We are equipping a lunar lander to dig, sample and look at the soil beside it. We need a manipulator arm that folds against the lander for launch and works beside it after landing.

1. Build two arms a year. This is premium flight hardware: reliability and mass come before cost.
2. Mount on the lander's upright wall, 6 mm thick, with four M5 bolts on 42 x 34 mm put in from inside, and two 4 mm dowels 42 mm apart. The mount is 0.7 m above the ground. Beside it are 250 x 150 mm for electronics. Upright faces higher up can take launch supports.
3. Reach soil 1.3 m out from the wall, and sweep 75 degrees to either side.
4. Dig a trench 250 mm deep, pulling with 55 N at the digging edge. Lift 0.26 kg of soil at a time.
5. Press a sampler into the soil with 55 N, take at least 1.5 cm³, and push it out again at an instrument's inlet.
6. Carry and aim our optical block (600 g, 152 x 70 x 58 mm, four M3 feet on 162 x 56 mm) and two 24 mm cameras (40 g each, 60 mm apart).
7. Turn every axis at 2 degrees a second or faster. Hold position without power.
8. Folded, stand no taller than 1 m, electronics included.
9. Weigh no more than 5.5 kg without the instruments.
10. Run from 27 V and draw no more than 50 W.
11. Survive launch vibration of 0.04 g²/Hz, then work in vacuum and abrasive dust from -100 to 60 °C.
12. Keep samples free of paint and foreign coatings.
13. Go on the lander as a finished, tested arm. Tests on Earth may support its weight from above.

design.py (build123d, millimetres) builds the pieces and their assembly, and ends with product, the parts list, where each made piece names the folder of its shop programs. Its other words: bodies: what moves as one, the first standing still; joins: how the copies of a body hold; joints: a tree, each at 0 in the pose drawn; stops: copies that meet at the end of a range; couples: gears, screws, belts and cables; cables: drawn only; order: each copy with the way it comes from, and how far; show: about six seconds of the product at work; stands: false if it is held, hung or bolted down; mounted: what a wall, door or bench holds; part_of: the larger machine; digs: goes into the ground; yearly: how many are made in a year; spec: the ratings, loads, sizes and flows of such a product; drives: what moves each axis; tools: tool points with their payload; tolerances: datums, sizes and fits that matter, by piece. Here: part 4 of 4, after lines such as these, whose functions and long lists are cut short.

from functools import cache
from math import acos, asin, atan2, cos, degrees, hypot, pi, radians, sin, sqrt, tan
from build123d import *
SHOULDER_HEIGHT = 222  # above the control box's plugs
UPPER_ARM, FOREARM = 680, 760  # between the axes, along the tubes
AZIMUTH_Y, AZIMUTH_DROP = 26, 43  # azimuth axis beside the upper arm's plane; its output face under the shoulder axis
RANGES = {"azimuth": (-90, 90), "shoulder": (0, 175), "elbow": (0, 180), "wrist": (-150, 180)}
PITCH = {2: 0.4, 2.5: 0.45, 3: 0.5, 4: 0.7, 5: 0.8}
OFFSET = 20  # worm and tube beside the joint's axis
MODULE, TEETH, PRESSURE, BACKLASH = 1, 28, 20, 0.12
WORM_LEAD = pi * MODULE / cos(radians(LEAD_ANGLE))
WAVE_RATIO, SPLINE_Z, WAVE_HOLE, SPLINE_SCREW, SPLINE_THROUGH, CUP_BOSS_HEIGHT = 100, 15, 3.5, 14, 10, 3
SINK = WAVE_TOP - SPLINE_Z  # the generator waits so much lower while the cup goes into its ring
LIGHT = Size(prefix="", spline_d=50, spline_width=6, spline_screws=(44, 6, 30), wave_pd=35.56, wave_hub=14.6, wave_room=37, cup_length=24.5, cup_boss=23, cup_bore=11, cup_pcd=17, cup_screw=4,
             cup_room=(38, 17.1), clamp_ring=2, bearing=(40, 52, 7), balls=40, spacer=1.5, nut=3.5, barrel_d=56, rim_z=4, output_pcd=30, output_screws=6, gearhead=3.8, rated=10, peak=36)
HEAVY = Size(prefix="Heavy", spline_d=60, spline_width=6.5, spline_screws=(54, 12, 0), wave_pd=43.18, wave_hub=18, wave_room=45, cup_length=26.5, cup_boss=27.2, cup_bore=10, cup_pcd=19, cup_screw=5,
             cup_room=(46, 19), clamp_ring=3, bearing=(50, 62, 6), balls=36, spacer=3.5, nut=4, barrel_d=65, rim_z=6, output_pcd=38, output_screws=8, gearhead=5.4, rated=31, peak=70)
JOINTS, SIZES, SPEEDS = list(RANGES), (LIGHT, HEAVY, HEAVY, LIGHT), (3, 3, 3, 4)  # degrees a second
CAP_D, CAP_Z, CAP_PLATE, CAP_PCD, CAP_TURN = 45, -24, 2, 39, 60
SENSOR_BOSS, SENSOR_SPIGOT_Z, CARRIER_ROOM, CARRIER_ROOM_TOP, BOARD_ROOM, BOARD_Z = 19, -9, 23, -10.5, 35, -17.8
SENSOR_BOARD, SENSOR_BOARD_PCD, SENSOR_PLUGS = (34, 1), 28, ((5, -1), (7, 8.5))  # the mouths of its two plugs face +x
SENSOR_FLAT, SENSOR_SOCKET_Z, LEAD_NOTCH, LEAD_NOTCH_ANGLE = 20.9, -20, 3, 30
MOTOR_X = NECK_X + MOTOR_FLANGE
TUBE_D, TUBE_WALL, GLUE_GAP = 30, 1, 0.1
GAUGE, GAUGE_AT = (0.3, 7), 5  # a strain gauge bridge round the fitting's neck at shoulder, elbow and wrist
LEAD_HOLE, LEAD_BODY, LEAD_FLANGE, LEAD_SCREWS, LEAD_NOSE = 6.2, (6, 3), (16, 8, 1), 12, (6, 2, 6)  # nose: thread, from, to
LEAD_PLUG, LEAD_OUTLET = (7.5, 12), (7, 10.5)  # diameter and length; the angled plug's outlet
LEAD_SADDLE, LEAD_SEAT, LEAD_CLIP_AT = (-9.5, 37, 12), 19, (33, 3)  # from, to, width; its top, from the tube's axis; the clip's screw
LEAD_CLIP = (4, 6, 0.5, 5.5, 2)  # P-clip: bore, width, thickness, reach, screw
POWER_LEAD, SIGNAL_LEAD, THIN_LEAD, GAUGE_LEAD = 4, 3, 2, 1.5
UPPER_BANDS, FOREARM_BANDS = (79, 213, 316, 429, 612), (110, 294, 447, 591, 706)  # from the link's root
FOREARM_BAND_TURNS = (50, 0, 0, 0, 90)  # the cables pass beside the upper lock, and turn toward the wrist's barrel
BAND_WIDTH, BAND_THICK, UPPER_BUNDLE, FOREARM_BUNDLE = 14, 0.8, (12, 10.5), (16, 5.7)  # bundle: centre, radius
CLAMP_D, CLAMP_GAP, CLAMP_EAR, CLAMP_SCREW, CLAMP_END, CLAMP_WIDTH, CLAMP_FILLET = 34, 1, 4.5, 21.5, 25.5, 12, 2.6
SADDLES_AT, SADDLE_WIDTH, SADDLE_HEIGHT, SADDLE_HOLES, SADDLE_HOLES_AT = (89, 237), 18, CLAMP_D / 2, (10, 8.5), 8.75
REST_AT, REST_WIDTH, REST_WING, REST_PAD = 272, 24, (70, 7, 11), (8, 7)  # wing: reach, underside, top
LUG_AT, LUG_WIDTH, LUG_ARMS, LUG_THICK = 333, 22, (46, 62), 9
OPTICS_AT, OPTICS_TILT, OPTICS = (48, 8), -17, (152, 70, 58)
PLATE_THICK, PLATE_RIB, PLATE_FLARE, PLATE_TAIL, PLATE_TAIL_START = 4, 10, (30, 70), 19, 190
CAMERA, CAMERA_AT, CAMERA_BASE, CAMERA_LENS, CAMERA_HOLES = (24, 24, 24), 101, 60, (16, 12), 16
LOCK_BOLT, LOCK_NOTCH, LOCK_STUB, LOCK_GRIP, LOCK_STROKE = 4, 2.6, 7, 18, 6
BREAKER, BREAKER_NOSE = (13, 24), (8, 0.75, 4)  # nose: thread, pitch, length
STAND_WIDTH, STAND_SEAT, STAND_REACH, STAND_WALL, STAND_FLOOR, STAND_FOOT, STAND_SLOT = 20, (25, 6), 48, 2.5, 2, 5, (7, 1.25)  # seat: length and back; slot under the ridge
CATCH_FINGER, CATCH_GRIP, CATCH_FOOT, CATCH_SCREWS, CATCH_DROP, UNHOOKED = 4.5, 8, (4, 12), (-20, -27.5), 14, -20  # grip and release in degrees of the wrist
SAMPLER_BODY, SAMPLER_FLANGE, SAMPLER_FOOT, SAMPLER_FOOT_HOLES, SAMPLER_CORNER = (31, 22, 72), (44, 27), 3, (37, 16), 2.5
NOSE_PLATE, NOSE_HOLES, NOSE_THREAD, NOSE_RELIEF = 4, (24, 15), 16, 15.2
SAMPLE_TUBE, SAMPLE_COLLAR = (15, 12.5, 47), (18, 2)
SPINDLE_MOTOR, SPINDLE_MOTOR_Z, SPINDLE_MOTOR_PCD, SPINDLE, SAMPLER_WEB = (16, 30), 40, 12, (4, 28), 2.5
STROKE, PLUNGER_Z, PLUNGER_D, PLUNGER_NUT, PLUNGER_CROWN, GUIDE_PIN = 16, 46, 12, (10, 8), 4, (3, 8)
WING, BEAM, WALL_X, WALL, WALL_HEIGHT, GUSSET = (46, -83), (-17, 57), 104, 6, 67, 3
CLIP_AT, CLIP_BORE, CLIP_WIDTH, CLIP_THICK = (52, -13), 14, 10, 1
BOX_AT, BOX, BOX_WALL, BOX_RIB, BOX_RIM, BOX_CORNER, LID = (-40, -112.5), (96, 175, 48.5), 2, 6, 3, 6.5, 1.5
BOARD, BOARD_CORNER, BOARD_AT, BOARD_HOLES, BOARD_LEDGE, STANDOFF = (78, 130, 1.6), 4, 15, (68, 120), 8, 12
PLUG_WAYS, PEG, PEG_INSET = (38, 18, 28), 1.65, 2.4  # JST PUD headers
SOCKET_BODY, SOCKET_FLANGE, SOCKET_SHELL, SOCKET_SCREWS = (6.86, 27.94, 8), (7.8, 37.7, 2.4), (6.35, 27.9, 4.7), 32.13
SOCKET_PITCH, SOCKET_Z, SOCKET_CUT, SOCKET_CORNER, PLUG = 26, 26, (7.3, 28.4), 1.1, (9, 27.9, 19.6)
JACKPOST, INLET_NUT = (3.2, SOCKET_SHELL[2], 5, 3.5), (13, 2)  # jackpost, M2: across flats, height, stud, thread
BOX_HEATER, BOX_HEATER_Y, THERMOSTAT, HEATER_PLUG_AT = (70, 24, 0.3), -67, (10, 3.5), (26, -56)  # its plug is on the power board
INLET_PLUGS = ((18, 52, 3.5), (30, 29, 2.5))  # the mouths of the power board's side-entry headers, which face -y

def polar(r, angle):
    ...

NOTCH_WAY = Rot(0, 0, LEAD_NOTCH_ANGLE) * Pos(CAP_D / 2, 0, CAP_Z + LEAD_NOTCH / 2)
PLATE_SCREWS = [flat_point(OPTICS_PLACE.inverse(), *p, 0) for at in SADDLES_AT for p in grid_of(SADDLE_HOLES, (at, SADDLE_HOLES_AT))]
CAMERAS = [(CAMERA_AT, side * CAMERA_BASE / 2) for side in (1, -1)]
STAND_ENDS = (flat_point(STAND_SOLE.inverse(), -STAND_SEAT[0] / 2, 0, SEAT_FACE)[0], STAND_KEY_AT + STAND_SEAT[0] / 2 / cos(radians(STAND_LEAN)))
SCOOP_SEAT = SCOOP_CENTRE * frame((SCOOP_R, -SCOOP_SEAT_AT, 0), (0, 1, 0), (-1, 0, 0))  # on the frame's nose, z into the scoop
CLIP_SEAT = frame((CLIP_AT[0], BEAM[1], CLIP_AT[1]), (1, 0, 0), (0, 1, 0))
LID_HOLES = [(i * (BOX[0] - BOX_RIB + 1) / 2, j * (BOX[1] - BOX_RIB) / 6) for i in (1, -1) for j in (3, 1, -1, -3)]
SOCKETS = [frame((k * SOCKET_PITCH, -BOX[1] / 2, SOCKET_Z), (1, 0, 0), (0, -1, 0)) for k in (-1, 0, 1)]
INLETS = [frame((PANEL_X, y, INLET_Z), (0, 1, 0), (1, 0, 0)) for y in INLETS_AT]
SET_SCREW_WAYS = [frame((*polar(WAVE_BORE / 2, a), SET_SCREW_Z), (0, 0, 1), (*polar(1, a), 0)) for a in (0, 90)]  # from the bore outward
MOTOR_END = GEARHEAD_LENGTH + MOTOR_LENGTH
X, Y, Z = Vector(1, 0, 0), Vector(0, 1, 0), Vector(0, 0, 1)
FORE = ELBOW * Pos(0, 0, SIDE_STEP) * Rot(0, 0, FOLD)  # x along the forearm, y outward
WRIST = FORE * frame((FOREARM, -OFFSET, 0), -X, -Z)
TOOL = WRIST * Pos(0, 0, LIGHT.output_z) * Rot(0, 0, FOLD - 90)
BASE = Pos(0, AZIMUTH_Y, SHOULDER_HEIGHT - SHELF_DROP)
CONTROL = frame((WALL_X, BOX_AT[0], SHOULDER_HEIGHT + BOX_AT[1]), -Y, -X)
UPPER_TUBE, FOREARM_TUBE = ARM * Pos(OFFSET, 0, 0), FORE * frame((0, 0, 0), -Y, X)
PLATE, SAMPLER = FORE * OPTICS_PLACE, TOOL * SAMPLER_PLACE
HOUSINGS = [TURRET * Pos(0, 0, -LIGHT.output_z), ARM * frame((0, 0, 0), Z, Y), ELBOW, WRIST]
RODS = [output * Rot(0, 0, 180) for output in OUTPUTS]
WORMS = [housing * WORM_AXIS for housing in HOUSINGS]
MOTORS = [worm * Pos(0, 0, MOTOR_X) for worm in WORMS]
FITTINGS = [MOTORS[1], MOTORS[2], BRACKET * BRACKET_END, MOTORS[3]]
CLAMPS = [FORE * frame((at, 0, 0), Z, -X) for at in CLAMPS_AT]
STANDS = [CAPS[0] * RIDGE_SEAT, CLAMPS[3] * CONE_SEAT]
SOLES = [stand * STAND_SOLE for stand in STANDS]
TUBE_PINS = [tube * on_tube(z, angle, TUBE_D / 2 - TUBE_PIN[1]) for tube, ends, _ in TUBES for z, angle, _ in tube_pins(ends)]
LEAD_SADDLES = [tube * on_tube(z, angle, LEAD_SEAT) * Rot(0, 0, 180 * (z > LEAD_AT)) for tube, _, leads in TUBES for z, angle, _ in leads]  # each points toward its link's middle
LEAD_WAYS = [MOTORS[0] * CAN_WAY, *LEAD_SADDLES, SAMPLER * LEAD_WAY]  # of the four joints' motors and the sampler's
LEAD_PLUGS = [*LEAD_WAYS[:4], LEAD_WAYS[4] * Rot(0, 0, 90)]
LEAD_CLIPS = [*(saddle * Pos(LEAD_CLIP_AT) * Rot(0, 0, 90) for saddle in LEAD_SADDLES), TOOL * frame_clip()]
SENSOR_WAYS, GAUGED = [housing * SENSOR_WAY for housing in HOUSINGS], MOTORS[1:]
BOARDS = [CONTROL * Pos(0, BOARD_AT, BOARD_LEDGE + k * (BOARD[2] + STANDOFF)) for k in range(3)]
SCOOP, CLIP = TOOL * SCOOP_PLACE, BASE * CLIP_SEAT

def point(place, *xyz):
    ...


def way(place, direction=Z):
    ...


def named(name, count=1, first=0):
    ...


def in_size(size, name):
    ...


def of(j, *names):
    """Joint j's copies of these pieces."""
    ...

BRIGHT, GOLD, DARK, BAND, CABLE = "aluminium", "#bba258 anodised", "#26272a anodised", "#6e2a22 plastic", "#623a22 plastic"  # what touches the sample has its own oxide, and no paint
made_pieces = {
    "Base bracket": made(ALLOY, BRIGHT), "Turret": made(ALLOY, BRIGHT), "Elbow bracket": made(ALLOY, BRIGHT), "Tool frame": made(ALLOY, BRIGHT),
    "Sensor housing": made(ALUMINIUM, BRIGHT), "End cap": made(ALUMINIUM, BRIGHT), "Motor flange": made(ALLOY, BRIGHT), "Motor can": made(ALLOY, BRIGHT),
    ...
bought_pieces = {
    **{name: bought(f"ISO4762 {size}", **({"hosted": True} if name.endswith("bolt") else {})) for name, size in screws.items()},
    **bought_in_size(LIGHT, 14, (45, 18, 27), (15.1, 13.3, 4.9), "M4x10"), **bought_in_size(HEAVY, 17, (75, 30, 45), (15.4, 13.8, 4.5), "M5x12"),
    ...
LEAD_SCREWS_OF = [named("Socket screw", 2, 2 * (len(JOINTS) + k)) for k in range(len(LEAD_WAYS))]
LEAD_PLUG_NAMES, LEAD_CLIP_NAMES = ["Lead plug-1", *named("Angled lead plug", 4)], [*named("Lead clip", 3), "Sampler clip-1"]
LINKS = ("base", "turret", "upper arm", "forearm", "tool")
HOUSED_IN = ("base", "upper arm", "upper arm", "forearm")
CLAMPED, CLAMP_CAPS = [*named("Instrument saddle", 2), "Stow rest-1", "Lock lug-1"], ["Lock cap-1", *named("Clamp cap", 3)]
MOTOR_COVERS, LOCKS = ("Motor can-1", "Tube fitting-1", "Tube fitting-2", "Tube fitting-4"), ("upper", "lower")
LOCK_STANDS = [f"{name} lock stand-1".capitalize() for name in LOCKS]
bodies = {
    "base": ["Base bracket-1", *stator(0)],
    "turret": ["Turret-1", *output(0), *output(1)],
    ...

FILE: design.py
joins = [  # the pressed pins are m6 in reamed holes, and are also set with retaining compound
    *[[copy, *of(j, b), kind] for j in range(4) for a, b, kind in (
        ("Magnet carrier", "Sensor rod", "glue"), ("Encoder magnet", "Magnet carrier", "glue"), ("Limit magnet", "Magnet carrier", "glue"), ("Motor heater", "Gear motor", "glue"),
        ("Output dowel", "Output hub", "press"), ("Link dowel", "Worm housing", "press"), ("Dust seal", "Bearing retainer", "press"), ("Worm tail bearing outer ring", "Worm housing", "glue"),
        ("Worm bearing inner ring", "Worm", "glue"), ("Sensor dowel", "Sensor housing", "press"), ("Encoder bush", "Sensor housing", "glue")) for copy in of(j, a)],
    *[[of(j, "Shaft bearing outer ring")[0], *of(j, "Worm housing"), "glue"] for j in range(4)],
    *[[gauge, fitting, "glue"] for gauge, fitting in zip(named("Strain gauge", 3), MOTOR_COVERS[1:])],
    *[[saddle, tube, "glue"] for saddle, tube in zip(named("Lead saddle", 3), ("Upper tube-1", "Upper tube-1", "Forearm tube-1"))],
    *[join for k, stand in enumerate(LOCK_STANDS) for join in ([f"Stand shim-{k + 1}", stand, "glue"], *([pin, stand, "press"] for pin in named("Stand dowel", 2, 2 * k)))],
    *[[fitting, tube, "glue"] for k, tube in enumerate(("Upper tube-1", "Forearm tube-1")) for fitting in named("Tube fitting", 2, 2 * k)],
    *[[pin, f"Tube fitting-{k + 1}", "press"] for k in range(4) for pin in named("Tube pin", 2, 2 * k)],
    *[[pin, seat, "press"] for pin, seat in (*zip(named("Clamp pin", 4), CLAMPED), ("Base dowel-1", "Base bracket-1"), ("Base dowel-2", "Base bracket-1"), ("Foot dowel-1", "Azimuth barrel-1"),
                                             ("Bracket dowel-1", "Elbow bracket-1"), ("Scoop dowel-1", "Tool frame-1"), ("Guide pin-1", "Plunger nut-1"))],
    *[[clamp, "Forearm tube-1", "clamp"] for clamp in (*CLAMPED, *CLAMP_CAPS)],
    *[[side, other, "weld"] for side in named("Scoop side", 2) for other in ("Scoop back-1", "Backing plate-1")], ["Backing plate-1", "Scoop back-1", "weld"],  # TIG, under argon
    *[[tape, tube, "tie"] for name, tube in (("Upper arm band", "Upper tube-1"), ("Forearm band", "Forearm tube-1")) for tape in named(name, 5) if tape != "Forearm band-5"],
    *[[f"{link} strap-{k}", f"{link} band-{k}", "tie"] for link in ("Upper arm", "Forearm") for k in range(1, 6)],
    ["Forearm band-5", "Tube fitting-4", "tie"], ["Bumper-1", "Stow rest-1", "glue"],
    ["Sampler heater-1", "Spindle motor-1", "glue"], ["Box heater-1", "Control box-1", "glue"], ["Box cap-1", "Control box-1", "glue"], ["Mirror cube-1", "Box cap-1", "glue"],
]

UNLOCKED = {"upper lock": LOCK_STROKE, "lower lock": LOCK_STROKE}
FREED = {**UNLOCKED, "wrist": UNHOOKED}
UNFOLDED = {**FREED, "elbow": 90}
FIRST = {"elbow": FREED, "shoulder": UNFOLDED, "wrist": {**UNLOCKED, "elbow": 90}, "azimuth": {**UNFOLDED, "shoulder": 60}}  # the arm leaves its catch and stands before it slews
joints = [
    *[{"name": f"{name} lock", "type": "slide", "on": "base", "moves": f"{name} lock bolt", "at": point(stand, 0, 0, 0), "axis": way(stand), "range": [0, LOCK_STROKE]} for name, stand in zip(LOCKS, STANDS)],
    *[{"name": joint, "type": "hinge", "on": LINKS[j], "moves": LINKS[j + 1], "at": point(HOUSINGS[j], 0, 0, SIZES[j].output_z), "axis": way(HOUSINGS[j], -Z if joint == "shoulder" else Z),
       "range": list(RANGES[joint]), "after": FIRST[joint]} for j, joint in enumerate(JOINTS)],
    *[{"name": f"{joint} {part}", "type": "hinge", "on": HOUSED_IN[j], "moves": f"{joint} {part}", "at": point(places[j], 0, 0, 0), "axis": way(places[j])}
      for part, places in (("wheel", HOUSINGS), ("worm", WORMS)) for j, joint in enumerate(JOINTS)],
    {"name": "plunger", "type": "slide", "on": "tool", "moves": "plunger", "at": point(SAMPLER, 0, 0, SAMPLER_BODY[2]), "axis": way(SAMPLER), "range": [0, STROKE]},
    {"name": "spindle", "type": "hinge", "on": "tool", "moves": "spindle", "at": point(SAMPLER, 0, 0, SPINDLE_MOTOR_Z), "axis": way(SAMPLER)},
]
couples = [
    *[{"follows": f"{joint} wheel", "drive": joint, "ratio": -WAVE_RATIO, "between": of(j, "Wave generator", "Flexspline"), "unit": True} for j, joint in enumerate(JOINTS)],
    *[{"follows": f"{joint} worm", "drive": f"{joint} wheel", "ratio": TEETH, "between": of(j, "Worm", "Worm wheel")} for j, joint in enumerate(JOINTS)],
    {"follows": "spindle", "drive": "plunger", "ratio": -360 / PITCH[4], "between": ["Spindle-1", "Plunger nut-1"]},
]


def put(names, place=Pos(), direction=Z, travel=30, **more):
    return {"put": [names] if isinstance(names, str) else names, "from": way(place, direction), "travel": travel, **more}


def put_aside(names, place, *moves):
    return {"put": names, "path": [[round(v * move.length, 3) for v in way(place, move)] for move in moves]}


def group(name, first, *steps):
    return {"group": name, "steps": [{"put": [first]}, *steps]}


def bearing(j, name, k=0, parts=("inner ring", "outer ring")):
    return [of(j, f"{name} {part}")[k] for part in parts]


def lead_steps(k):
    """A motor's lead is drawn out through the hole and takes its socket, which is then screwed down."""
    return [put(f"Lead socket-{k + 1}", LEAD_WAYS[k], Z, 12), put(LEAD_SCREWS_OF[k], LEAD_WAYS[k], Z, 8)]


def actuator_steps(j):
    """The wave set goes together in its maker's order. The input hangs low, clear of the ring, while the round cup is led into the ring's teeth by its own bearings;
    then the sensor housing lifts the generator into the cup while the shaft is turned by hand, and two even beats a turn show a true mesh. The link's screws are driven before a tube is in the way."""
    joint, a, worm, main = JOINTS[j], HOUSINGS[j], WORMS[j], ("inner ring", "balls", "outer ring")
    one = lambda name: of(j, name)[0]
    hanging = [*of(j, "Input shaft", "Wheel key", "Worm wheel", "Wave generator", "Set screw", "Generator circlip"), *bearing(j, "Shaft bearing", 1)]
    return [
        group(f"{joint} input", one("Input shaft"), put(one("Wheel key"), a, X, 6), put(one("Worm wheel"), a, Z, 35), put(bearing(j, "Shaft bearing", 1), a, -Z, 10)),
        group(f"{joint} output", one("Output hub"), put(one("Output dowel"), a, Z, 10), put(one("Flexspline"), a, -Z), put(one("Cup clamp"), a, -Z, 45), put(of(j, "Cup screw"), a, -Z, 40),
              put(bearing(j, "Main bearing", 0, main), a), put(one("Inner spacer"), a), put(of(j, "Outer spacer")[1], a), put(bearing(j, "Main bearing", 1, main), a), put(one("Ring nut"), a, Z, 15)),
        group(f"{joint} retainer", one("Bearing retainer"), put(one("Dust seal"), a, Z, 6)),
        group(f"{joint} sensor housing", one("Sensor housing"), put(one("Sensor dowel"), a, Z, 12)),
        group(f"{joint} magnets", one("Magnet carrier"), put(of(j, "Encoder magnet", "Limit magnet"), a, -Z, 6), put(one("Sensor rod"), a, Z, 6)),
        group(f"{joint} motor", one("Motor flange"), put(of(j, "Gear motor", "Gear motor shaft"), worm, Z, 20), put(of(j, "Motor screw"), worm, -Z, 15), put(one("Motor heater"), worm, Z, 40)),
        group(f"{joint} actuator", one("Worm housing"), put(one("Link dowel"), worm, Z, 10), put(bearing(j, "Worm tail bearing"), worm, Z, 55), put(bearing(j, "Shaft bearing"), a, -Z),
              put(f"@{joint} input", a, -Z, 45), put(one("Wave generator"), a, Z, 15), *(put(screw, a * hole, Z, 8) for screw, hole in zip(of(j, "Set screw"), SET_SCREW_WAYS)),
              put(one("Generator circlip"), a, Z, 6), put(one("Circular spline"), a, Z, 15), put(one("Barrel"), a, Z, 15), put(of(j, "Spline screw"), a, Z, 40), put(one("Outer spacer"), a),
              put(f"@{joint} output", a, Z, 40, aside=dict.fromkeys(hanging, [round(SINK * v, 3) for v in way(a, -Z)])), put(f"@{joint} retainer", a, Z, 15),
              put(f"@{joint} sensor housing", a, -Z, 20), put(of(j, "Sensor screw"), a, -Z, 16),
              put(one("Worm"), worm, Z, 55, lead=WORM_LEAD, at=point(worm, 0, 0, 0)), put(bearing(j, "Worm bearing"), worm, Z, 15), put(f"@{joint} magnets", a, -Z, 80), put(one("Rod screw"), RODS[j], X, 8),
              put(one("Encoder board"), a, -Z, 10), put(of(j, "Encoder screw"), a, -Z, 12), put(one("Sensor socket"), a, X, 8), put(of(j, "Socket screw"), a, X, 8),
              put(f"@{joint} motor", worm, Z, 15), put(MOTOR_COVERS[j], worm, Z, 60), put(of(j, "Link screw"), worm, Z, 65),
              *([put(f"Strain gauge-{j}", worm, Z, 50)] if j else [*lead_steps(0), put("Foot dowel-1", a, Z, 10)]),
              put(one("Encoder bush"), a, -Z, 6), put(one("End cap"), a, -Z, 6), put(of(j, "End cap screw"), a, -Z, 10)),
    ]


def link_steps(k, ends, leads):
    """A tube is bonded and pinned to its two ends in a jig; a pin through both holes places each saddle while it is bonded."""
    return [*(put(f"Lead saddle-{i}", LEAD_WAYS[i], Z, 10) for i in leads), *(put(f"@{end}", FITTINGS[2 * k + i], -Z, 35) for i, end in enumerate(ends)),
            *(put(f"Tube pin-{i + 1}", TUBE_PINS[i], Z, 6) for i in range(4 * k, 4 * k + 4)), *(step for i in leads for step in lead_steps(i))]


def lock_steps(k):
    """The stand is brought up to the stowed forearm; the lock bolt is tightened last, by a key through the lander's wall."""
    return [group(f"{LOCKS[k]} lock", LOCK_STANDS[k], put(named("Stand dowel", 2, 2 * k), SOLES[k], Z, 10), put(f"Stand shim-{k + 1}", SOLES[k], Z, 10),
                  put_aside([f"{name}-{k + 1}" for name in ("Bolt breaker", "Lock bolt", "Bolt stub")], STANDS[k], (LOCK_STUB + STAND_SEAT[1] + 0.5) * Z, STAND_WIDTH * Y)),
            put(f"@{LOCKS[k]} lock", STANDS[k], Z, 20), put(named("Stand bolt", 2, 2 * k), SOLES[k], Z, 15)]


order = [
    *(step for j in range(4) for step in actuator_steps(j)),
    group("upper arm", "Upper tube-1", *link_steps(0, ("shoulder actuator", "elbow actuator"), (1, 2))),
    group("scoop", "Scoop back-1", put("Backing plate-1", TOOL * SCOOP_SEAT, Z, 10), put("Scoop side-1", SCOOP, Y, 10), put("Scoop side-2", SCOOP, -Y, 10)),
    # The guide pin is pressed while the plunger lies in a V-block; later the spindle, run backward, draws the plunger in
    group("plunger", "Plunger-1", put("Plunger nut-1", SAMPLER, -Z, 12), put("Guide pin-1", SAMPLER, Y, 12), put("Scraper-1", SAMPLER, Z, 35), put("Scraper-2", SAMPLER, Z, 6)),
    {"group": "spindle drive", "steps": [{"put": ["Spindle motor-1", "Spindle-1"]}, put("Sampler heater-1", SAMPLER, -Z, 35)]},
    group("sampler", "Sampler body-1", put("@spindle drive", SAMPLER, -Z, 75), put(named("Spindle motor screw", 2), SAMPLER, Z, 40), put("@plunger", SAMPLER, Z, 35),
          put("Sampler cover-1", SAMPLER, Y, 6), put(named("Cover screw", 4), SAMPLER, Y, 8)),
    group("tool", "Tool frame-1", put("Scoop dowel-1", TOOL * SCOOP_SEAT, Z, 12), put("@sampler", SAMPLER, Z, 10), put(named("Sampler screw", 4), SAMPLER, Z, 12), *lead_steps(4),
          put("Sampler flange-1", SAMPLER, Z, 45), put(named("Flange screw", 4), SAMPLER, Z, 12), put("Sampling tube-1", SAMPLER, Z, 45),
          put("@scoop", TOOL * SCOOP_SEAT, Z, 10), put(named("Scoop screw", 3), TOOL * SCOOP_SEAT, Z, 12)),
    group("stow rest", "Stow rest-1", put("Bumper-1", CLAMPS[2], -Y, 8)),
    group("forearm root", "Elbow bracket-1", put("Bracket dowel-1", FITTINGS[2], Z, 10), put("Tube fitting-3", FITTINGS[2], Z, 10), put(named("Bracket screw", 4), FITTINGS[2], Z, 60)),
    group("forearm", "Forearm tube-1", *link_steps(1, ("forearm root", "wrist actuator"), (3,)), put([*named("Instrument saddle", 2), "@stow rest", "Lock lug-1"], FORE, Y, 45),
          put(named("Clamp pin", 4), FORE, Y, 10), put(CLAMP_CAPS, FORE, -Y, 20), put(named("Clamp screw", 8), FORE, -Y, 15)),
    group("catch stud", "Catch stud-1", put("Catch spring-1", direction=-Y, travel=20), put("Catch collar-1", direction=-Y, travel=20)),
    group("instruments", "Instrument plate-1", put(named("Camera", 2), PLATE, Z, 10), put(named("Camera screw", 4), PLATE, -Z, 12)),
    group("control unit", "Control box-1", put("Box heater-1", CONTROL, Z, 50), put(named("Socket", 3), CONTROL, -Y, 15), put(named("Jackpost", 6), CONTROL, -Y, 10),
          put(named("Inlet", 2), CONTROL, X, 10), put(named("Inlet nut", 2), CONTROL, -X, 10),
          put("Driver board-1", CONTROL, Z, 50), put(named("Standoff", 4), CONTROL, Z, 50), put("Power board-1", CONTROL, Z, 35), put(named("Standoff", 4, 4), CONTROL, Z, 35),
          put("Processor board-1", CONTROL, Z, 20), put(named("Board screw", 4), CONTROL, Z, 20), put("Box lid-1", CONTROL, Z, 10), put(named("Lid screw", len(LID_HOLES)), CONTROL, Z, 10),
          put("Box cap-1", CONTROL, Y, 15), put("Mirror cube-1", CONTROL, Y, 10)),
    {"put": ["Base bracket-1"]}, put(named("Base dowel", 2), direction=X, travel=15), put("Wrist catch-1", direction=-X, travel=10), put(named("Catch screw", 2), direction=-X, travel=15),
    put("@azimuth actuator", direction=-Z, travel=90), put(named("Foot screw", 6), travel=15), put("Turret-1", travel=10), put(of(0, "Output screw"), travel=45),
    put("Harness clip-1", CLIP, Z, 10), put("Clip screw-1", CLIP, Z, 10),
    put("@upper arm", direction=-Y, travel=40), put(of(1, "Output screw"), direction=Y, travel=15),
    put("@forearm", direction=Y, travel=10), put(of(2, "Output screw"), direction=Y, travel=35),
    put("@tool", TOOL, Z, 10), put(of(3, "Output screw"), TOOL, Z, 35), put("@catch stud", direction=Y, travel=20),
    put("@instruments", PLATE, Z, 10), put(named("Plate screw", len(PLATE_SCREWS)), PLATE, Z, 12), put("Optical block-1", PLATE, Z, 10), put(named("Optics screw", 4), PLATE, Z, 12),
    *(put(plug, place, Z, 8) for plug, place in zip(LEAD_PLUG_NAMES + named("Sensor plug", 4), LEAD_WAYS + SENSOR_WAYS)),
    *(put(name, place, Z, 8) for k, place in enumerate(LEAD_CLIPS) for name in (LEAD_CLIP_NAMES[k], f"Lead clip screw-{k + 1}")),
    {"put": [*named("Upper arm band", 5), *named("Forearm band", 5)], "in_place": "wound"},
    {"put": [*named("Upper arm strap", 5), *named("Forearm strap", 5)], "in_place": "tied"},
    put(named("Base bolt", 4), direction=X, travel=20),  # the tested arm goes on the lander
    put("@control unit", direction=-Y, travel=100), put_aside(named("Box bolt", 4), CONTROL, 12 * Z, 30 * X),
    *(put_aside([bolt], CONTROL, 12 * Z, side * 30 * Y) for bolt, side in (("Box bolt-5", 1), ("Box bolt-6", -1))),
    put(named("Plug", 3), direction=-Z, travel=15), put(named("Plug screw", 6), direction=-Z, travel=20),
    *lock_steps(0), *lock_steps(1),
]

SHOULDER = Pos(0, 0, SHOULDER_HEIGHT)


def run(body, place, *stations):
    return [[body, point(place, *at), way(place, direction)] for at, direction in stations]


def lane(z, r, angle, sense=1):
    return (*polar(r, angle), z), sense * Z


def from_plug(plug, pin):
    return run("base", CONTROL * SOCKETS[plug], ((0, pin * 4.5, SOCKET_FLANGE[2] + PLUG[2]), Z))


def trunk(plug, pin, strand):
    """From a plug under the control box, up through the clip, and into the free loop to the upper arm."""
    u, v = polar(4.7, strand * 360 / 7) if strand < 7 else (0, 0)
    clip, y = BASE * CLIP_SEAT * Pos(-CLIP_BORE, 0, CLIP_BORE / 2 + CLIP_THICK), BOX_AT[0] - (plug - 1) * SOCKET_PITCH
    return [*from_plug(plug, pin), *run("base", SHOULDER, ((54, y + 8 + v / 2, -254 + 4.5 * pin), (-1, 0.5, 0)), ((30 + u, 5 + v, -195 - v / 2), (0, 0.6, 1))),
            *run("base", clip, ((u, 25, v), -Y), ((u, -CLIP_WIDTH / 2, v), -Y)), *run("base", SHOULDER, ((42 + u, 146 + v, 5), (0.3, 0.6, 1)), ((88 + u, 146 + v, 86), (0.6, -0.7, 0.7)))]


def up_the_arm(r, angle, end):
    x, y = polar(r, angle)
    return run("upper arm", UPPER_TUBE, ((x + 26, y + 24, 160), (-0.1, -1, 0.75)), lane(UPPER_BANDS[1] - BAND_WIDTH / 2, r, angle), lane(end, r, angle))


def to_motor(body, k, d=POWER_LEAD):
    """Through its clip to an angled plug."""
    _, width, thick, reach, _ = LEAD_CLIP
    return [*run(body, LEAD_CLIPS[k - 1], *(((-reach, side * width / 2, d / 2 + thick), Y) for side in (-1, 1))), *run(body, LEAD_PLUGS[k], ((LEAD_OUTLET[0], 0, LEAD_OUTLET[1]), -X))]


def to_plug(body, socket):
    return run(body, socket, ((0, 0, LEAD_PLUG[1]), -Z))


def to_encoder(j):
    return to_plug(HOUSED_IN[j], SENSOR_WAYS[j])


def flying_lead(body, socket, place, end):
    """From a socket's back to its motor or board. Those in the tubes are 60 mm longer than drawn, to reach out while the link is closed"""
    depths = (LEAD_BODY[1], LEAD_SEAT - TUBE_D / 2 + TUBE_WALL)[:1 + (socket in LEAD_SADDLES)]
    return [*run(body, socket, *(((0, 0, -depth), -Z) for depth in depths)), *run(body, place, end)]


def on_sensor_board(k):
    return (*SENSOR_PLUGS[k], BOARD_Z - SENSOR_BOARD[1] - 1.5), -X


def from_gauge(j):
    """Under the link's flange, and through the bush to the encoder board."""
    body, housing, x = HOUSED_IN[j], HOUSINGS[j], MOTOR_X + GAUGE_AT + GAUGE[1] / 2
    return [*run(body, housing, ((x, OFFSET, -TUBE_D / 2 - GAUGE[0]), -Z), ((x - 8, OFFSET - 1, CAP_Z + LEAD_NOTCH / 2), (-1, -0.25, 0))),
            *run(body, housing * NOTCH_WAY, ((0, 0, 0), -X), (((BOARD_ROOM - CAP_D) / 2, 0, 0), -X)), *run(body, housing, on_sensor_board(1))]


def over_the_elbow(r, angle):
    """A free loop beside the barrel. The wrist's cables are 270 mm long from band to band, and need 196 at full stretch."""
    x, y = polar(r - TUBE_D / 2, 0)[0], polar(r, angle)[1]
    return run("upper arm", UPPER_TUBE, ((42 + x, y - 2, UPPER_ARM - 36), (1, 0, 0.7)), ((66 + x, y + 4, UPPER_ARM - 4), (0.3, 0.4, 1)), ((68 + x, 36, UPPER_ARM + 20 - y), Y))


def down_the_forearm(r, angle, end):
    """Beside the upper lock, over the clamp caps, and under the bands between them."""
    hop, aside = r + (CLAMP_D - TUBE_D) / 2, angle + FOREARM_BAND_TURNS[0]
    heights = ((SADDLES_AT[1] - 30, r), (SADDLES_AT[1] - 6, hop), (REST_AT + 4, hop), (FOREARM_BANDS[1], r), (LUG_AT - 6, hop), (LUG_AT + 6, hop), (LUG_AT + 30, r), (end, r))
    return run("forearm", FOREARM_TUBE, ((r + 26, 4 + angle / 3, 26), (-0.45, 0.1, 1)), *(lane(z, hop, aside) for z in (SADDLES_AT[0] - SADDLE_WIDTH / 2, SADDLES_AT[0] + 6)), lane(FOREARM_BANDS[0], r, aside),
               lane((FOREARM_BANDS[0] + heights[0][0]) / 2, hop, (aside + angle) / 2), *(lane(z, height, angle) for z, height in heights))


def round_the_wrist():
    """Loose turns round the barrel, which wind up and let go like a clock spring; they lie close on the base's side."""
    radii, heights = (40, 45, 45, 37, 30, 33, 43, 46, 42, 31, 31, 39, 52), (18, 18, 18, 18, 18, 20, 22, 22, 22, 22, 24, 30, 36)
    turns = [station for k, (r, z) in enumerate(zip(radii, heights)) for angle in [54 + 63 * k]
             for station in run("forearm" if k < 7 else "tool", WRIST, ((*polar(r, angle), z), (*polar(1, angle + 90), 0)))]
    return [*turns, *run("tool", TOOL, ((-42, -20, 2), (0.7, -0.5, 0.6)))]


def to_lock(k):
    """Along the lander's side, behind the arm, to a bolt breaker through its stand's open side."""
    y, side = 100 + 3 * k, STAND_WIDTH / 2
    return [*from_plug(2, 2 - k), *run("base", SHOULDER, ((WALL_X - 4 - 2 * k, -30, -252), Y), ((WALL_X - 2, y, -140), Z), ((WALL_X - 2, y, 30), Z)),
            *run("base", SOLES[1], ((STAND_ENDS[1] + 30, side + 6 + 3 * k, -6), (-1, 0.1, 0.3))),
            *run("base", SOLES[0], *[((STAND_ENDS[1] + 10, side + 6, -4), (-1, 0, 0.1))] * (1 - k)), *run("base", STANDS[k], ((0, BREAKER[0] / 2, STAND_SEAT[1] + BREAKER[1] / 2), -Y))]


def to_board(socket, board, pin=0):
    """Inside the control box, from a socket to the plug at a board's lower edge."""
    return [*run("base", CONTROL * SOCKETS[socket], ((0, pin * 4.5, -SOCKET_BODY[2]), -Z)), *run("base", BOARDS[board], (((socket - 1) * PLUG_WAYS[board] / 3, 2 - BOARD[1] / 2, BOARD[2] + POWER_LEAD / 2 + 0.5), Y))]


def from_inlet(k):
    """In a quarter turn, level with the board, into a header's mouth."""
    x, y, height = INLET_PLUGS[k]
    return [*run("base", CONTROL * INLETS[k], ((0, 0, -BOX_WALL - INLET_NUT[1]), -Z)), *run("base", BOARDS[1], ((x, y, BOARD[2] + height), Y))]


def from_box_heater(side):
    x, y = HEATER_PLUG_AT[0] + side, HEATER_PLUG_AT[1]
    return [*run("base", CONTROL, ((x, BOX_HEATER_Y, BOX_WALL + BOX_HEATER[2]), Z)), *run("base", BOARDS[1], ((x, -BOARD[1] / 2, BOARD[2] + 2.5), Y), ((x, y, BOARD[2] + 2.5), Y))]


def cable(d, *runs, finish=CABLE):
    return {"d": d, "finish": finish, "through": [station for part in runs for station in part]}

ON_TUBE, ON_TOP, LAST_BAND = TUBE_D / 2 + POWER_LEAD / 2 + 0.1, 20.1, UPPER_BANDS[-1] + BAND_WIDTH / 2
# Rails, each at the most that it can take; at work the arm takes under 50 W in all
#   27 V, 7 A     from the lander through three pairs of inlet 1 to the power board: 10 A fuse, transistor against reversed leads, surge diode, filter
#   27 V, 3.3 A   motors, all at their peak: a switch on the power board, which charges the rail with under 1.5 A, and which the lander's stop loop (inlet 1) opens in 0.1 s without the processor
#   27 V, 0.85 A  heaters of the four joints and the sampler: a 0.5 A fuse and a switch for each on the power board, and a thermal cut-out on each
#   27 V, 0.3 A   the box's heater: 1 A fuse and its own thermostat, so it works before the processor does
#   27 V, 1.8 A   launch locks: one arming switch, and a 1.5 A fuse and a firing switch for each, on the power board, their gates driven at 5 V
#   27 V, 0.2 A   optical block and, through it, the cameras: 1 A fuse on the power board
#   5 V, 0.4 A    converter on the power board: the gates' buffer, the processor board, and through a 0.25 A fuse each on the driver board the Hall sensors and the sampler's encoder
#   3.3 V, 0.3 A  regulator on the processor board: processor, serial links (inlet 2), and through a 0.125 A fuse each the encoder boards
# Drivers, inputs and cables; the three boards share an 80-way stack connector
#   four joint motors: a 2.5 A three-phase driver with shunt and amplifier each, driver board; socket 1; one 4 mm cable each, with its Hall sensors, heater and thermometer, to a plug on the link.
#     Each driver cuts itself at a current that the processor sets: at most 0.65 A at azimuth and wrist, and 0.9 A at shoulder and elbow
#   sampler motor, 0.1 A rated, limited to 0.2 A: bridge on the driver board; socket 3; one 3 mm cable, with its encoder, heater and thermometer, to a plug on the sampler
#   four encoder boards, with angle, limit switch and the amplifier of the strain gauge: processor board; socket 2; one 3 mm cable each, to a plug on the sensor housing
#   three strain gauges: a 1.5 mm lead each to the joint's encoder board
#   two bolt breakers with their position switches: power board; socket 3; one 2 mm cable each
#   optical block: power board; socket 3; one 4 mm cable, and a 3 mm lead on to each camera
#   no brakes: the worms and the motors' detents hold
# Cold: a joint loses under 4 W at -30 C to surroundings at -100 C, so its 5 W heater keeps grease and sensor above their -40 C. Base and control box lie on the lander's wall, under its blankets
cables = [
    cable(POWER_LEAD, from_plug(0, 2), run("base", SHOULDER, ((86, 10, -246), Y), ((86, 36, -215), Z)), to_plug("base", LEAD_WAYS[0])),
    cable(SIGNAL_LEAD, from_plug(1, -2), run("base", SHOULDER, ((58, -22, -243), (-1, 1, 0)), ((44, 20, -180), (0, 0.3, 1)), ((47, AZIMUTH_Y, -122), Z)), to_encoder(0)),
    cable(POWER_LEAD, trunk(0, 1, 0), run("upper arm", UPPER_TUBE, ((44, 22, 170), (-0.2, -1, 0.7)), ((28, -10, 194), (-0.7, -0.7, 0.1))), to_motor("upper arm", 1)),
    cable(SIGNAL_LEAD, trunk(1, -1, 6), run("upper arm", UPPER_TUBE, ((42, 24, 152), (-0.2, -1, 0.4)), lane(122, ON_TUBE + 3, 8, -1), lane(UPPER_BANDS[0] + 5, ON_TUBE, -20, -1),
                                            ((2, -22, 52), (-0.75, -0.2, -0.65))), to_encoder(1)),
    cable(POWER_LEAD, trunk(0, 0, 5), up_the_arm(ON_TUBE, -21, UPPER_BANDS[3] + 10), run("upper arm", UPPER_TUBE, ((*polar(ON_TOP, -55), 478), (-0.28, -0.28, 1))), to_motor("upper arm", 2)),
    cable(SIGNAL_LEAD, trunk(1, 0, 4), up_the_arm(ON_TOP, -14, UPPER_BANDS[-1]), to_encoder(2)),
    cable(POWER_LEAD, trunk(0, -1, 7), up_the_arm(ON_TUBE, -7, LAST_BAND), over_the_elbow(ON_TUBE, -7), down_the_forearm(ON_TUBE, -7, FOREARM_BANDS[2] + 50),
          run("forearm", FOREARM_TUBE, ((*polar(ON_TOP, -48), 548), (-0.25, -0.28, 1))), to_motor("forearm", 3)),
    cable(SIGNAL_LEAD, trunk(1, 1, 3), up_the_arm(ON_TOP, 0, LAST_BAND), over_the_elbow(ON_TOP, 0), down_the_forearm(ON_TOP, 0, FOREARM_BANDS[3] + 5), to_encoder(3)),
    cable(SIGNAL_LEAD, trunk(2, -1, 2), up_the_arm(ON_TUBE, 7, LAST_BAND), over_the_elbow(ON_TUBE, 7), down_the_forearm(ON_TUBE, 7, FOREARM_BANDS[3] + 5),
          run("forearm", FOREARM_TUBE, ((*polar(ON_TUBE + 0.5, 48), 650), (-0.3, 0.27, 1)), lane(FOREARM_BANDS[-1], ON_TUBE + 1, 90)),
          round_the_wrist(), to_motor("tool", 4, SIGNAL_LEAD)),
    *(cable(THIN_LEAD, flying_lead(HOUSED_IN[j], LEAD_WAYS[j], MOTORS[j], ((0, 0, MOTOR_END), -Z))) for j in range(4)),
    cable(THIN_LEAD, flying_lead("tool", LEAD_WAYS[4], SAMPLER, ((0, 0, SPINDLE_MOTOR_Z - SPINDLE_MOTOR[1]), (1, 0, 0.6)))),
    *(cable(THIN_LEAD, flying_lead(HOUSED_IN[j], SENSOR_WAYS[j], HOUSINGS[j], on_sensor_board(0))) for j in range(4)),
    *(cable(GAUGE_LEAD, from_gauge(j)) for j in range(1, 4)),
    cable(POWER_LEAD, trunk(2, 0, 1), up_the_arm(ON_TUBE, 21, LAST_BAND), over_the_elbow(ON_TUBE, 21),
          run("forearm", PLATE, ((-22, -68, 12), (0.8, -0.2, 1)), ((0, -OPTICS[1] / 2 - 4, PLATE_THICK + OPTICS[2] / 2), Y))),
    *(cable(SIGNAL_LEAD, run("forearm", PLATE, *(((x, y, PLATE_THICK + CAMERA[2] / 2), X) for x in (OPTICS[0] / 2, CAMERA_AT - CAMERA[0] / 2)))) for _, y in CAMERAS),
    *(cable(THIN_LEAD, to_lock(k), finish="black plastic") for k in range(2)),
    *(cable(POWER_LEAD, to_board(socket, board, pin)) for socket, board, pin in ((0, 0, -2), (1, 2, 2), (2, 1, 0))),
    *(cable(THIN_LEAD, to_board(socket, board, pin)) for socket, board, pin in ((0, 1, 0), (2, 0, -2))),  # the heaters' feeds, and the sampler's motor
    *(cable(SIGNAL_LEAD, from_inlet(k)) for k in range(2)), *(cable(1, from_box_heater(side)) for side in (1, -1)),
]

# 55 N is the wrist's rated torque at the lip. In the trench it loads shoulder and elbow with 63 and 51 N m, and on the sampling tube with 45 and 12.
# The worms don't give way, so the load is measured: a strain gauge gives 15 mV for each N m at shoulder, elbow and wrist, whatever the gears' friction. At 66 N m, or 34 at the wrist,
# the processor's analog watchdog stops every drive. That is under the reducers' repeated peak (70; 143 for a moment), puts 2.7 GPa on the azimuth's balls and 105 MPa in a tube,
# and leaves 40 N at full stretch
DIGGING = 55
TRENCH = {"azimuth": 25, "shoulder": 115, "elbow": 95}
WORK = (
    (FREED, 0.3), ({"elbow": 95}, 0.8),  # leave the catch and the stands
    ({**TRENCH, "wrist": 5}, 1.3), ({"elbow": 85, "wrist": 150}, 1),  # dig
    ({"azimuth": -20, "shoulder": 95}, 0.7), ({"wrist": -10}, 0.5),  # tip the scoop out beside the trench
    ({**TRENCH, "shoulder": 118, "wrist": -34}, 0.8),  # press the tube into its floor
    ({"azimuth": 70, "shoulder": 85, "elbow": 80}, 0.8), ({"plunger": STROKE}, 0.4),  # deliver the sample
)

product = {
    "name": "Luna-25 lunar lander manipulator arm",
    "yearly": 2,
    "pieces": {**{name: {"folder": name.lower().replace(" ", "_"), **entry} for name, entry in made_pieces.items()}, **bought_pieces},
    "bodies": bodies, "joins": joins, "joints": joints, "couples": couples,
    "stops": [*({"joint": "plunger", "at": at, "between": ["Guide pin-1", stop]} for at, stop in ((0, "Sampler body-1"), (STROKE, "Sampler flange-1"))),
              *({"joint": f"{name} lock", "at": at, "between": [f"Lock bolt-{k}", f"Bolt breaker-{k}"]} for k, name in enumerate(LOCKS, 1) for at in (0, LOCK_STROKE))],
    # Rated for the Moon: stretched and loaded, shoulder and elbow carry 5.8 and 2 N m there. On Earth they carry 35 and 12, and a cord takes the arm's weight in tests.
    # A motor gives 18 mN m an ampere, and the gears pass on 29 % at a worm's friction of 0.08. Through 10,640 to 1, 0.18 A and 0.65 A are the light reducer's rated and peak torque;
    # through 15,120 to 1, 0.39 A and 0.9 A are the heavy one's. At half that friction the same currents give 49 and 96 N m, which the reducers bear for a moment.
    # No motor runs above 7,600 rpm. The worms run in vacuum grease, and press their wheels with 180 MPa at the heavy size's rated torque and 270 at its peak.
    "drives": [*({"joint": joint, "by": of(j, "Gear motor", "Gear motor shaft"), "rated": SIZES[j].rated, "peak": SIZES[j].peak, "speed": SPEEDS[j]} for j, joint in enumerate(JOINTS)),
               {"joint": "plunger", "by": ["Spindle motor-1", "Spindle-1"], "rated": 40, "peak": 80, "speed": 2},
               *({"joint": f"{name} lock", "by": [f"Bolt breaker-{k}", f"Lock bolt-{k}"], "rated": 10, "peak": 10, "speed": 60} for k, name in enumerate(LOCKS, 1))],
    "tools": [{"on": "Scoop back-1", "at": point(SCOOP, 0, 0, 0), "payload_kg": 0.26}],
    "tolerances": {in_size(size, name): {"datums": [[d / 2, 0, 0]], "features": [{"at": [d / 2, 0, size.spacer], "place": 0.003}]}
                   for size in (LIGHT, HEAVY) for name, d in (("Inner spacer", size.inner_land - 1.5), ("Outer spacer", size.outer_land + 1.5))},
    "cables": cables, "order": order,
    "show": [{"move": move, "seconds": seconds} for move, seconds in WORK],
    "spec": {"grams": 5500,
             "volts": 27, "watts": 50, "hot": dict.fromkeys([*named("Motor heater", 4), "Sampler heater-1", "Box heater-1"], 20), "celsius": [-100, 60], "g2_per_hz": 0.04,  # cold soil; launch
             "loads": [{"on": "Scoop back-1", "newtons": DIGGING, "way": way(SCOOP, X), "at": point(SCOOP, 0, 0, 0)},
                       {"on": "Sampling tube-1", "newtons": DIGGING, "way": way(SAMPLER, -Z), "at": point(SAMPLER, 0, 0, SAMPLER_BODY[2] + NOSE_PLATE + SAMPLE_TUBE[2])}]},
    "stands": False, "part_of": "lunar lander", "mounted": ["Base bracket-1", "Control box-1"],  # the lock stands are bolted to the lander too, on other faces
    "digs": ["Scoop back-1", *named("Scoop side", 2), "Sampling tube-1"],
}
